We sell spare parts for bakery robots under our own name and have them made under contract. Customers keep asking for food-grade bellows suction cups for picking up buns and rolls, so I'd like you to design three, one for each fitting they already have. We don't supply the fittings. The first is a spool with a groove 17.5 mm across and 4.5 mm long, behind a 19 mm flange with a 20 degree nose. The second is a nipple with a neck 12 mm across and 5 mm long, behind a 14 mm head, also with a 20 degree nose. The third is an 18 mm spigot, plain for 13.5 mm, then a barb 3 mm long. Plan on 50,000 of each cup a year.

Each cup has to lift 100 g on a blower that gives only 0.2 bar below atmosphere, with at least a 10 mm clear way for the air. Buns vary in height and their tops slope, so we need 15 mm of give and 25 degrees of lean as the arm presses down, with no more than about 8 N on the crust. Goods come from the freezer at -30 °C or from the oven at up to 170 °C. The cups must suit FDA 21 CFR 177.2600 and EU 1935/2004, and nothing may come loose and end up in the food.

The spool cup works among small rolls packed close together, so keep it under 35 mm wide at rest. The other two pick bigger buns and can go to 45 mm; they should hold on a flat top as well as a domed one. None should stand taller than 60 mm. The arms are fast, so one of each should weigh under 25 g together. Operators change worn cups by hand, without tools.

# The design

**What the buns and the blower ask for**

- A 100 g bun weighs 0.1 × 9.81 = 0.98 N.
- The blower gives 0.2 bar, or 0.02 N/mm². Air passages and sealed areas must be wide, because the pressure can't be raised.
- The same 0.2 bar squeezes the folds from outside. The worst case is a cup held almost fully open, where the folds don't support each other.
- The folds must be soft enough to close under 8 N, yet stay round under vacuum. Most of the design is settled between these two.

**Design decisions**

1. **Three cups, each with its own neck.** One common cup would need only one mould, but a hole that is 9% tight on the 12 mm nipple would stretch by 64% on the 18 mm spigot. Adapters would cure that, but they add a joint that can leak or drop into the food. So each cup is a single moulding that grips its fitting directly.

2. **Four crests.** A closed fold takes 2 × (1.0 mm wall + 0.6 mm root radius) = 3.2 mm. On the nipple cup the top crest is at 31.7 mm, so with the lip pressed flat the stroke is 31.7 − 4 × 3.2 = 18.9 mm. I rate all three at 18 mm.
   - Three crests would leave the spool cup 14.5 mm, which is short of 15, and the others no reserve.
   - A fifth crest would bring the spigot cup to 57.8 mm and add at least 1 g to each cup (7 mm high × 1.7 mm radial wall × 67 mm round = 0.8 cm³ on the nipple cup, before hoop and rim). The three would then weigh at least 24.2 + 3 × 1 = 27.2 g, over the limit.

3. **Metal-detectable silicone of 45 Shore A.** Nitrile and polyurethane don't last at 170 °C. Food silicone serves from -40 to +200 °C and is available to both food standards. A scrap of a torn cup could be eaten, so the compound carries a filler that a metal detector can find. The filler is heavy, and above 1.29 g/cm³ the three cups would pass 25 g, so I allow at most 1.25. It also clouds the rubber: the spool cup is pale grey, the other two green.

4. **Flanks 1.0 mm thick.** They are hinge and return spring in one. I estimate 5 to 6 N to close a cup by 18 mm. Bending stiffness rises with the cube of the wall, so 1.2 mm could multiply the force by up to 1.7, to about 10 N, over the limit. The outer grooves between the folds have a 0.6 mm radius and the inner ones 0.5 mm, so that bending isn't concentrated in a sharp corner.

5. **Hoops and rims keep the folds round.** Thicker flanks would push too hard on the crust, and loose stiffening rings could fall out. Instead the rubber is added at the roots and crests, and the flanks between them stay thin:
   - Inside each root is a hoop 2.4 mm high, which makes the root 2.0 to 2.4 mm thick.
   - Each crest has a round rim, 1.8 mm in section on the spool cup and 1.5 mm on the others.
   - The narrowest throats are 17, 15.2 and 16.2 mm on the spool, nipple and spigot cups. At the smallest, 0.02 N/mm² × 181 mm² = 3.6 N, or 3.7 times the bun's weight. The rest is for leaks through the crust and for acceleration.

6. **A short lip for close work, flared lips for big buns.** The spool cup's lip is 30 mm across, just inside its 30.5 mm crests. The others flare to 36.5 and 39.5 mm.
   - All three thin from 0.9–1.0 mm at the root to 0.5–0.7 mm at the edge, so the edge follows the crust.
   - A wide lip pressed flat can close off its own underside. Ten low ribs under each flared lip let the vacuum spread.
   - The ribs are 0.25 mm high at the throat and sink to 0.1 mm. They end 2.5 mm inside the edge, so a smooth band still seals.

7. **Necks 9% tight.** Moulded rubber holds about 0.2 to 0.4 mm on these diameters. The stretch is 1 to 1.5 mm, so it covers that and seals without glue or an O-ring.
   - Spool: a 16 mm hole in a ring 2.2 mm thick. Pushing it on rolls the ring inward, and the 4.5 mm groove leaves it room to spring back.
   - Nipple: an 11 mm hole in a top 1.8 mm thick, over a 20 mm chamber that clears the 14 mm head.
   - Spigot: a 16.5 mm bore, 13.5 mm deep, in a 2.5 mm wall. The barb snaps behind the ledge at its end and stops 4.5 mm above the top hoop when the folds are open.

8. **Compression moulding, eight to a shot.** 50,000 cups are 6,250 shots; at six minutes each that is 625 press hours per type. Liquid injection would cycle faster, but this volume doesn't need it, and its moulds are more complex. The core has to leave through the lip, so every throat must stretch over the core's crests. I fill the inner grooves until they are 1.5 times the throat, which I take as the limit for stripping.

**Air, hoses and bought parts**

The cups need no bought parts, cables or hoses. Air enters at the lip, passes the throats and leaves through the neck. The fitting, filter, valve and blower belong to the robot. An ejector that pulls deeper must be regulated down to 0.2 bar.

**Making the cups**

1. Cut the mould 2.5% oversize for shrinkage. Two plates form the outside and part lengthwise; a core forms the inside and the lip's sole.
2. Load weighed strips of silicone and cure at 165 to 180 °C for 3 to 6 minutes.
3. Open the plates and blow each cup off its core with air.
4. Tear off the flash, which runs over the folds and the top but not across the sole.
5. Post-cure for four hours at 200 °C, wash and inspect.

**Fitting and changing a cup**

1. Check the lip and roots for tears and flash, and wash the cup.
2. Wet the neck and push it on by hand until it seats all round.
3. Check that all lips on the tool lie in one plane.
4. Raise the vacuum only until the buns lift without marks.

**Check against the brief**

- **100 g at 0.2 bar:** to be tested. I estimate about 7 N of lift with the folds open, but only 1.1 N on the nipple cup at 18 mm, against 0.98 N. A hard upward move will draw the folds open again, where they pull harder.
- **Folds round at 0.2 bar:** to be tested. I estimate collapse at 0.21 bar when held almost open and about 0.3 bar half closed. The margin is thin; a harder compound or more rubber would widen it, at the expense of push force or mass.
- **10 mm air way:** met; the narrowest opening is the nipple cup's 11 mm hole.
- **15 mm of give:** met on a flat top, with 18 mm on all three. Part of that comes from the lip lying flat, which it does less on a domed bun; to be tested there.
- **25 degrees of lean:** there is room at half stroke. On the widest folds one side closes by 9 + 15.25 × tan 25° = 16.1 mm of the 18. Near full stroke there is none left: with 15 mm of give that side would need 15 + 7.1 = 22.1 mm, so the two together are missed. A fifth crest would add the stroke but takes the three cups past 27 g, so I ask the buyer: is 18 − 7.1 = 10.9 mm of give enough at full lean? If not, I have to save more than 2 g elsewhere to make room for that crest. To be tested on sloping crusts.
- **8 N on the crust:** 5 to 6 N estimated; to be tested.
- **-30 to +170 °C:** met by the material's range of -40 to +200 °C.
- **Food standards:** specified for the compound; cured cups are to be tested.
- **Nothing loose:** each cup is one piece, with no parts to shed, but its hold on the fitting is to be tested. I estimate 15 N for the spool cup and only 9 N for the nipple cup; the spigot cup has no estimate. Torn cups must still be caught at inspection. A scrap could be eaten before then, so the compound is a metal-detectable food silicone, and the bakery's detector has to be tried on a scrap of the thin lip. The filler adds mass and may stiffen the folds, so the 25 g and 8 N limits have to be checked with it.
- **Width at rest:** met, 30.5 mm of the 35 allowed for the spool cup, and 36.5 and 39.5 mm of 45 for the others. Pressed flat, the lips could spread to about 33, 42 and 44 mm.
- **Flat and domed tops:** to be tested.
- **60 mm height:** met, 50.5 mm at most.
- **25 g for the three:** with the hoops the three hold 19.4 cm³ of rubber, which would be 22 g in plain silicone. The detectable compound, at no more than 1.25 g/cm³, brings it to 19.4 × 1.25 = 24.2 g. That is within the limit, but with little to spare; to be weighed.
- **Fittings and changing by hand:** the sizes given fit. The barb's diameter isn't among them, so I ask the buyer for it; the cup has room for 20.5 mm. I estimate 10 to 16 N to push on the spool and nipple cups; the spigot cup has no estimate, so all three are to be tested. The rings are shorter than their grooves and could creep 2.3 mm on the spool and 3.2 mm on the nipple. If they do, they must be made thicker, which costs mass.
- **50,000 of each a year:** met, at 1,875 press hours for all three. If the cure needs its full six minutes, loading comes on top, and the year has room for that.

The model that follows has four crests, not five. I won't release the cups until they lift 100 g, stay round at 0.2 bar, hold on their fittings, pass the food tests and keep to 25 g and 8 N in the detectable compound, the bakery's detector finds a scrap of it and the buyer has answered on give at full lean and on the barb's diameter.

design.py (build123d, millimetres) builds the pieces and their assembly, and ends with product, the parts list, where each made piece names the folder of its shop programs. Its other words: bodies: what moves as one, the first standing still; joints: a tree, each at 0 in the pose drawn; springs: their two ends; order: each copy with the way it comes from, and how far; show: about six seconds of the product at work; stands: false if it is held, hung or bolted down; part_of: the larger machine; carries: the load of its use; yearly: how many are made in a year; spec: the ratings, loads, sizes and flows of such a product; tools: tool points with their payload.

FILE: design.py
"""Three food-grade bellows suction cups for bakery robots. Each is one silicone moulding, sold without a fitting."""
from math import radians, sin, tan
from typing import NamedTuple

from build123d import *


class Bellows(NamedTuple):
    """The folds and the lip of one cup. Slopes are in degrees from the floor."""
    crest_d: float  # over the rims
    rim_d: float  # section of the rim on each crest
    pitch: float  # from crest to crest
    flank: float  # slope of the folds
    lowest: float  # height of the lowest crest
    lip_d: float
    lip_slope: float
    lip_edge: float  # height of the lip's edge
    throat_d: float  # inside the hoops that back the roots of the folds
    stem: float = 0  # height of a straight band between the lip and the lowest fold


# All cups: metal-detectable food silicone of 45 Shore A and at most 1.25 g/cm3 (FDA 21 CFR 177.2600, EU 1935/2004), for -40 to +200 C
CRESTS = 4
WALL = 1.0  # of the flanks, which flex
ROOT_R = 0.6  # in the outer groove of a fold
CREST_R = 0.5  # in the inner groove of a fold
HOOP_H = 2.4  # a hoop inside each root keeps its fold round under vacuum, together with the rim
HOOP_R = 1
STRIP = 1.5  # inner groove over throat: the most that a hoop stretches as the cup is stripped off its core
BLEND_R = 0.5  # from a rim or hoop into its flanks
EDGE_R = 0.3  # edges of the necks
SOLE = 0.3  # width of the flat ring that a lip ends in

# Taper cup: its top ring is pushed, wet, over the 19 mm flange and 20 degree nose of a spool retainer
# The spool's groove is 17.5 across and 4.5 long, so that the ring, rolled in by the flange, has room to spring back
TAPER = Bellows(crest_d=30.5, rim_d=1.8, pitch=7.8, flank=40, lowest=8.5, lip_d=30, lip_slope=42, lip_edge=0.6, throat_d=17)
TAPER_HEIGHT = 40
TAPER_TOP_D = 23.5
TAPER_TOP_R = 0.8
TAPER_TOP_T = 2.2
TAPER_HOLE_D = 16

# Cap cup: its top ring is pushed, wet, over the 14 mm head and 20 degree nose of a nipple, and snaps on to its neck, 12 across and 5 long
CAP = Bellows(crest_d=28, rim_d=1.5, pitch=7, flank=36, lowest=10.7, lip_d=36.5, lip_slope=41, lip_edge=0.4, throat_d=15.2, stem=1.2)
CAP_HEIGHT = 41.5
CAP_D = 23.5
CAP_LENGTH = 6  # the thick part, from the top
CAP_BEVEL = 2
CAP_BEVEL_R = 1.5
CAP_FOOT_D = 25  # where its thin skirt meets the top crest
CAP_TOP_T = 1.8
CAP_HOLE_D = 11
CAP_BORE_D = 20  # room for the nipple's head

# Sleeve cup: its sleeve is stretched over an 18 mm spigot, whose barb, 3 long, snaps behind the end of the bore and clears the top hoop
SLEEVE = Bellows(crest_d=30, rim_d=1.5, pitch=7.3, flank=36, lowest=10, lip_d=39.5, lip_slope=38, lip_edge=0.4, throat_d=16.2)
SLEEVE_HEIGHT = 50.5
SLEEVE_D = 21.5
SLEEVE_LENGTH = 12  # down to the bead
SLEEVE_BORE_D = 16.5
SLEEVE_BORE_DEPTH = 13.5
BEAD_D = 24
BEAD_H = 1.8  # its full width, above the cone that leads to the waist
BEAD_R = 0.8
WAIST_D = 22.5  # between the bead and the top fold

# Low ribs under the two flared lips let the vacuum under a lip that lies flat
RIBS = 10
RIB_W = 2  # at the throat
RIB_H = 0.25  # at the throat
RIB_TIP_H = 0.1  # they sink toward the edge, so that a flattened lip still rests on its smooth band
SEAL_BAND = 2.5  # smooth lip outside the ribs

# Where the cups stand
TAPER_AT = (-36, -28, 0)
CAP_AT = (0, 0, 0)
SLEEVE_AT = (38, 24, 0)

# Ratings of a cup
STROKE = int(CAP.lowest + (CRESTS - 1) * CAP.pitch - CRESTS * 2 * (WALL + ROOT_R))  # 18 mm: the lip lies flat and the roots stack
TILT = 30  # degrees between lip and neck, toward any side, up to half stroke; near full stroke there is no lean left
# The cups are for a blower's low vacuum, and an ejector must be regulated down to it. Held open, the folds stay round to 0.21 bar, half closed to 0.3
VACUUM_BAR = 0.2  # below the atmosphere: by estimate it pulls with 7 N while the folds are open, but with only 1.1 N on the cap cup at full stroke
PAYLOAD_KG = 0.1  # the narrowest throat, 15.2 mm, holds 3.6 N: the rest is for leaks and acceleration
CLEAR_BORE = 10  # that the air needs from lip to neck
GRAVITY = 9.81
GRAMS = 24.2  # one cup of each together, in the densest compound allowed


def slope(degrees):
    return tan(radians(degrees))


def crests(b):
    """Heights of the crests, from the lip up."""
    return [b.lowest + k * b.pitch for k in range(CRESTS)]


def roots(b):
    """(radius, height) where the outer faces meet under each crest: first lip and flank, then two flanks."""
    lip, flank = slope(b.lip_slope), slope(b.flank)
    lip_root = (b.lip_edge - b.lowest + lip * b.lip_d / 2 + flank * b.crest_d / 2) / (lip + flank)
    fold_root = (b.crest_d - b.pitch / flank) / 2
    return [(lip_root, b.lip_edge + lip * (b.lip_d / 2 - lip_root))] + [(fold_root, z - b.pitch / 2) for z in crests(b)[1:]]


def radial_wall(b):
    """A flank's wall, measured along the radius."""
    return WALL / sin(radians(b.flank))


def apex_r(b):
    """Radius at which the inner faces would meet behind a crest."""
    return b.crest_d / 2 - radial_wall(b)


def groove_r(b):
    """Radius of the floor of the inner groove behind a crest."""
    return STRIP * b.throat_d / 2


def groove(b, crest):
    """The lower and the upper corner of that floor."""
    half = (apex_r(b) - groove_r(b)) * slope(b.flank)
    return [(groove_r(b), crest - half, CREST_R), (groove_r(b), crest + half, CREST_R)]


def hoop(b, r, z):
    """The corners of the hoop inside the root at (r, z), from below. All hoops of a cup reach equally far in from their roots."""
    throat_r = b.throat_d / 2 + r - roots(b)[-1][0]
    foot_r = r - radial_wall(b) + HOOP_H / 2 / slope(b.flank)
    low, high = z - HOOP_H / 2, z + HOOP_H / 2
    return [(foot_r, low, BLEND_R), (throat_r, low, HOOP_R), (throat_r, high, HOOP_R), (foot_r, high, BLEND_R)]


def above_top_crest(b, d):
    """Height at which the top fold has narrowed to the diameter d."""
    return crests(b)[-1] + (b.crest_d - d) / 2 * slope(b.flank)


def underside(b, r):
    """Height of the lip's underside at radius r. The lip thins from its root to its edge."""
    sole_r, (foot_r, foot_z, _) = b.lip_d / 2 - SOLE, hoop(b, *roots(b)[0])[0]
    return foot_z * (sole_r - r) / (sole_r - foot_r)


def half_section(corners):
    """The face between the axis and a run of corners (radius, height, rounding), from the floor up."""
    corners = [(0, 0, 0), *corners, (0, corners[-1][1], 0)]
    with BuildSketch() as section:
        with BuildLine():
            FilletPolyline([c[:2] for c in corners], radius=[c[2] for c in corners], close=True)
        make_face()
    return section.sketch


def skin(b, neck):
    """The solid outside of a cup: lip, folds and the corners of its neck, with a rim blended on to each crest."""
    corners = [(b.lip_d / 2, 0, 0), (b.lip_d / 2, b.lip_edge, 0)]
    for (r, z), crest in zip(roots(b), crests(b)):
        corners += [(r, z, ROOT_R), (b.crest_d / 2, crest, EDGE_R)]
    if b.stem:
        r, z = roots(b)[0]
        out = b.stem / (slope(b.lip_slope) + slope(b.flank))
        corners[2:3] = [(r + out, z - out * slope(b.lip_slope), BLEND_R), (r + out, z + out * slope(b.flank), BLEND_R)]
    with BuildPart() as body:
        with BuildSketch(Plane.XZ) as section:
            add(half_section(corners + neck))
            with Locations([((b.crest_d - b.rim_d) / 2, z) for z in crests(b)]):
                Circle(b.rim_d / 2)
            fillet([v for v in section.vertices(Select.LAST) if v.X < b.crest_d / 2 - EDGE_R], BLEND_R)
        revolve(axis=Axis.Z)
    return body.part


def rib(b):
    """A rod with round ends, sunk aslant into the underside of a lip. What stands out of the lip is a rib."""
    rod_r = (RIB_W**2 / 4 + RIB_H**2) / (2 * RIB_H)
    root_r, root_z = roots(b)[0]
    inner, outer = (Vector(0, -r, underside(b, r)) for r in (root_r + RIB_W / 2, b.lip_d / 2 - SEAL_BAND - RIB_W / 4))
    into = (outer - inner).normalized().cross(Vector(1, 0, 0))
    inner, outer = inner + into * (rod_r - RIB_H), outer + into * (rod_r - RIB_TIP_H)
    middle, along = (inner + outer) / 2, (outer - inner).normalized()
    with BuildPart() as rod:
        with BuildSketch(Plane(middle, x_dir=along, z_dir=(1, 0, 0))):
            SlotCenterToCenter((outer - inner).length, 2 * rod_r)
            split(bisect_by=Plane.XZ)
        revolve(axis=Axis(middle, along))
        split(bisect_by=Plane.XY.offset(root_z), keep=Keep.BOTTOM)
    return rod.part


def air_way(b, neck, ribs=0):
    """The passage from the lip to the top opening; neck gives its corners from the top crest up."""
    # The inside follows the flanks at an even wall, with a hoop at each root and a shallow groove behind each crest
    corners = [(b.lip_d / 2 - SOLE, 0, 0)]
    for root, crest in zip(roots(b), crests(b)):
        corners += hoop(b, *root) + groove(b, crest)
    with BuildPart() as room:
        with BuildSketch(Plane.XZ):
            add(half_section(corners[:-1] + neck))
        revolve(axis=Axis.Z)
        if ribs:
            with PolarLocations(0, ribs):
                add(rib(b), mode=Mode.SUBTRACT)
    return room.part


def mouth(cup):
    """The edge of a cup's top opening: rounded, it leads the fitting in."""
    return cup.faces().filter_by(Plane.XY).sort_by(Axis.Z)[-1].inner_wires()[0].edges()


def make_taper_cup():
    top, ceiling, crest = TAPER_HEIGHT, TAPER_HEIGHT - TAPER_TOP_T, crests(TAPER)[-1]
    lean = (TAPER.crest_d - TAPER_TOP_D) / 2 / (top - crest)  # of the shoulder
    outside = [(TAPER_TOP_D / 2, top, TAPER_TOP_R)]
    inside = [
        (groove_r(TAPER), crest + (apex_r(TAPER) - groove_r(TAPER)) / lean, CREST_R),
        (apex_r(TAPER) - lean * (ceiling - crest), ceiling, CREST_R),
        (TAPER_HOLE_D / 2, ceiling, EDGE_R),
        (TAPER_HOLE_D / 2, top, 0),
    ]
    with BuildPart() as cup:
        add(skin(TAPER, outside))
        add(air_way(TAPER, inside), mode=Mode.SUBTRACT)
        fillet(mouth(cup), EDGE_R)
    return cup.part


def make_cap_cup():
    top, ceiling, skirt = CAP_HEIGHT, CAP_HEIGHT - CAP_TOP_T, CAP_HEIGHT - CAP_LENGTH
    outside = [
        (CAP_FOOT_D / 2, above_top_crest(CAP, CAP_FOOT_D), EDGE_R),
        (CAP_D / 2, skirt, CAP_BEVEL_R),
        (CAP_D / 2, top - CAP_BEVEL, CAP_BEVEL_R),
        (CAP_D / 2 - CAP_BEVEL, top, CAP_BEVEL_R),
    ]
    inside = [
        groove(CAP, crests(CAP)[-1])[1],
        (CAP_D / 2 - WALL, skirt - WALL, CREST_R),
        (CAP_BORE_D / 2, skirt, CREST_R),
        (CAP_BORE_D / 2, ceiling, CREST_R),
        (CAP_HOLE_D / 2, ceiling, EDGE_R),
        (CAP_HOLE_D / 2, top, 0),
    ]
    with BuildPart() as cup:
        add(skin(CAP, outside))
        add(air_way(CAP, inside, RIBS), mode=Mode.SUBTRACT)
        fillet(mouth(cup), EDGE_R)
    return cup.part


def make_sleeve_cup():
    top, bead, ledge = SLEEVE_HEIGHT, SLEEVE_HEIGHT - SLEEVE_LENGTH, SLEEVE_HEIGHT - SLEEVE_BORE_DEPTH
    waist_r = WAIST_D / 2 - WALL  # inside the waist
    outside = [
        (WAIST_D / 2, above_top_crest(SLEEVE, WAIST_D), ROOT_R),
        (BEAD_D / 2, bead - BEAD_H, BEAD_R),
        (BEAD_D / 2, bead, BEAD_R),
        (SLEEVE_D / 2, bead, EDGE_R),
        (SLEEVE_D / 2, top, EDGE_R),
    ]
    inside = [
        groove(SLEEVE, crests(SLEEVE)[-1])[1],
        (waist_r, crests(SLEEVE)[-1] + (apex_r(SLEEVE) - waist_r) * slope(SLEEVE.flank), ROOT_R + WALL),
        (waist_r, ledge, CREST_R),
        (SLEEVE_BORE_D / 2, ledge, EDGE_R),
        (SLEEVE_BORE_D / 2, top, 0),
    ]
    with BuildPart() as cup:
        add(skin(SLEEVE, outside))
        add(air_way(SLEEVE, inside, RIBS), mode=Mode.SUBTRACT)
        fillet(mouth(cup), EDGE_R)
    return cup.part


def on_axis(at, z):
    """The point at height z on the centre line of the cup that stands at "at"."""
    return [at[0], at[1], z]


def flex(name, lip, b, at, about):
    """A lip rises toward its neck and leans about a point halfway from the sole to the top crest; vacuum and the work move it."""
    return {"name": name, "type": "turn-slide", "on": "necks", "moves": lip, "at": on_axis(at, crests(b)[-1] / 2), "axis": [0, 0, 1],
            "about": about, "range": {"slide": [0, STROKE], "turn": [-TILT, TILT]}, "holds_by": "load"}


def spring(copy, at, neck, lip):
    """Folds and lip are a spring, from the foot of the neck down to the sole."""
    return {"copy": copy, "from": ["necks", on_axis(at, neck)], "to": [lip, on_axis(at, 0)]}


def pose(stroke, tilt):
    return {"bellows.slide": stroke, "bellows.turn": tilt, "sleeve bellows.slide": stroke, "sleeve bellows.turn": -tilt}


def passage(at, height):
    """The way of the air through a cup, from just inside its lip to just inside its neck."""
    # The pressure acts from outside: it is a vacuum
    return {"of": "air", "bar": VACUUM_BAR, "in": on_axis(at, 1), "out": on_axis(at, height - 1), "bore": CLEAR_BORE}


if __name__ == "__main__":
    assembly = Compound(children=[
        Location(TAPER_AT) * make_taper_cup(),  # Taper cup-1
        Location(CAP_AT) * make_cap_cup(),  # Cap cup-1
        Location(SLEEVE_AT) * make_sleeve_cup(),  # Sleeve cup-1
    ])

CUPS = {"Taper cup-1": TAPER_AT, "Cap cup-1": CAP_AT, "Sleeve cup-1": SLEEVE_AT}
ROW = list((Vector(CAP_AT) - Vector(TAPER_AT)).normalized())  # through the centre lines of the taper cup and the cap cup

product = {
    "name": "Food-grade bellows suction cups",
    "yearly": 50000,
    "part_of": "vacuum gripper of a bakery pick-and-place robot",
    "stands": False,  # at work each cup hangs by its neck from a fitting of the robot; off it, it stands on its lip
    "pieces": {
        "Taper cup": {"folder": "taper_cup", "material": "silicone", "finish": "#d5d9e0 detectable silicone"},
        "Cap cup": {"folder": "cap_cup", "material": "silicone", "finish": "#1fbf0a detectable silicone"},
        "Sleeve cup": {"folder": "sleeve_cup", "material": "silicone", "finish": "#1fbf0a detectable silicone"},
    },
    # The cups have no drive, cable or board: vacuum and the work move them, and the rubber brings them back.
    "bodies": {"necks": ["Taper cup-1"], "lips": ["Cap cup-1"], "sleeve lip": ["Sleeve cup-1"]},
    "joints": [flex("bellows", "lips", CAP, CAP_AT, ROW), flex("sleeve bellows", "sleeve lip", SLEEVE, SLEEVE_AT, [0, 1, 0])],
    "springs": [
        spring("Taper cup-1", TAPER_AT, crests(TAPER)[-1], "lips"),
        spring("Cap cup-1", CAP_AT, crests(CAP)[-1], "lips"),
        spring("Sleeve cup-1", SLEEVE_AT, above_top_crest(SLEEVE, WAIST_D), "sleeve lip"),
    ],
    # Nothing is assembled: the cups are set down side by side.
    "order": [{"put": ["Taper cup-1"]}, {"put": ["Cap cup-1", "Sleeve cup-1"], "from": [0, 0, 1], "travel": 60}],
    "show": [
        {"move": pose(STROKE / 2, TILT), "seconds": 1.2},
        {"move": pose(STROKE / 2, -TILT), "seconds": 1.8},
        {"move": pose(STROKE / 2, 0), "seconds": 0.8},
        {"move": pose(STROKE, 0), "seconds": 1},
        {"move": pose(0, 0), "seconds": 1.2},
    ],
    "tools": [{"on": copy, "at": list(at), "payload_kg": PAYLOAD_KG} for copy, at in CUPS.items()],
    "carries": [{"on": [copy], "newtons": PAYLOAD_KG * GRAVITY} for copy in CUPS],
    "spec": {
        "grams": GRAMS,
        "flows": [passage(TAPER_AT, TAPER_HEIGHT), passage(CAP_AT, CAP_HEIGHT), passage(SLEEVE_AT, SLEEVE_HEIGHT)],
    },
}
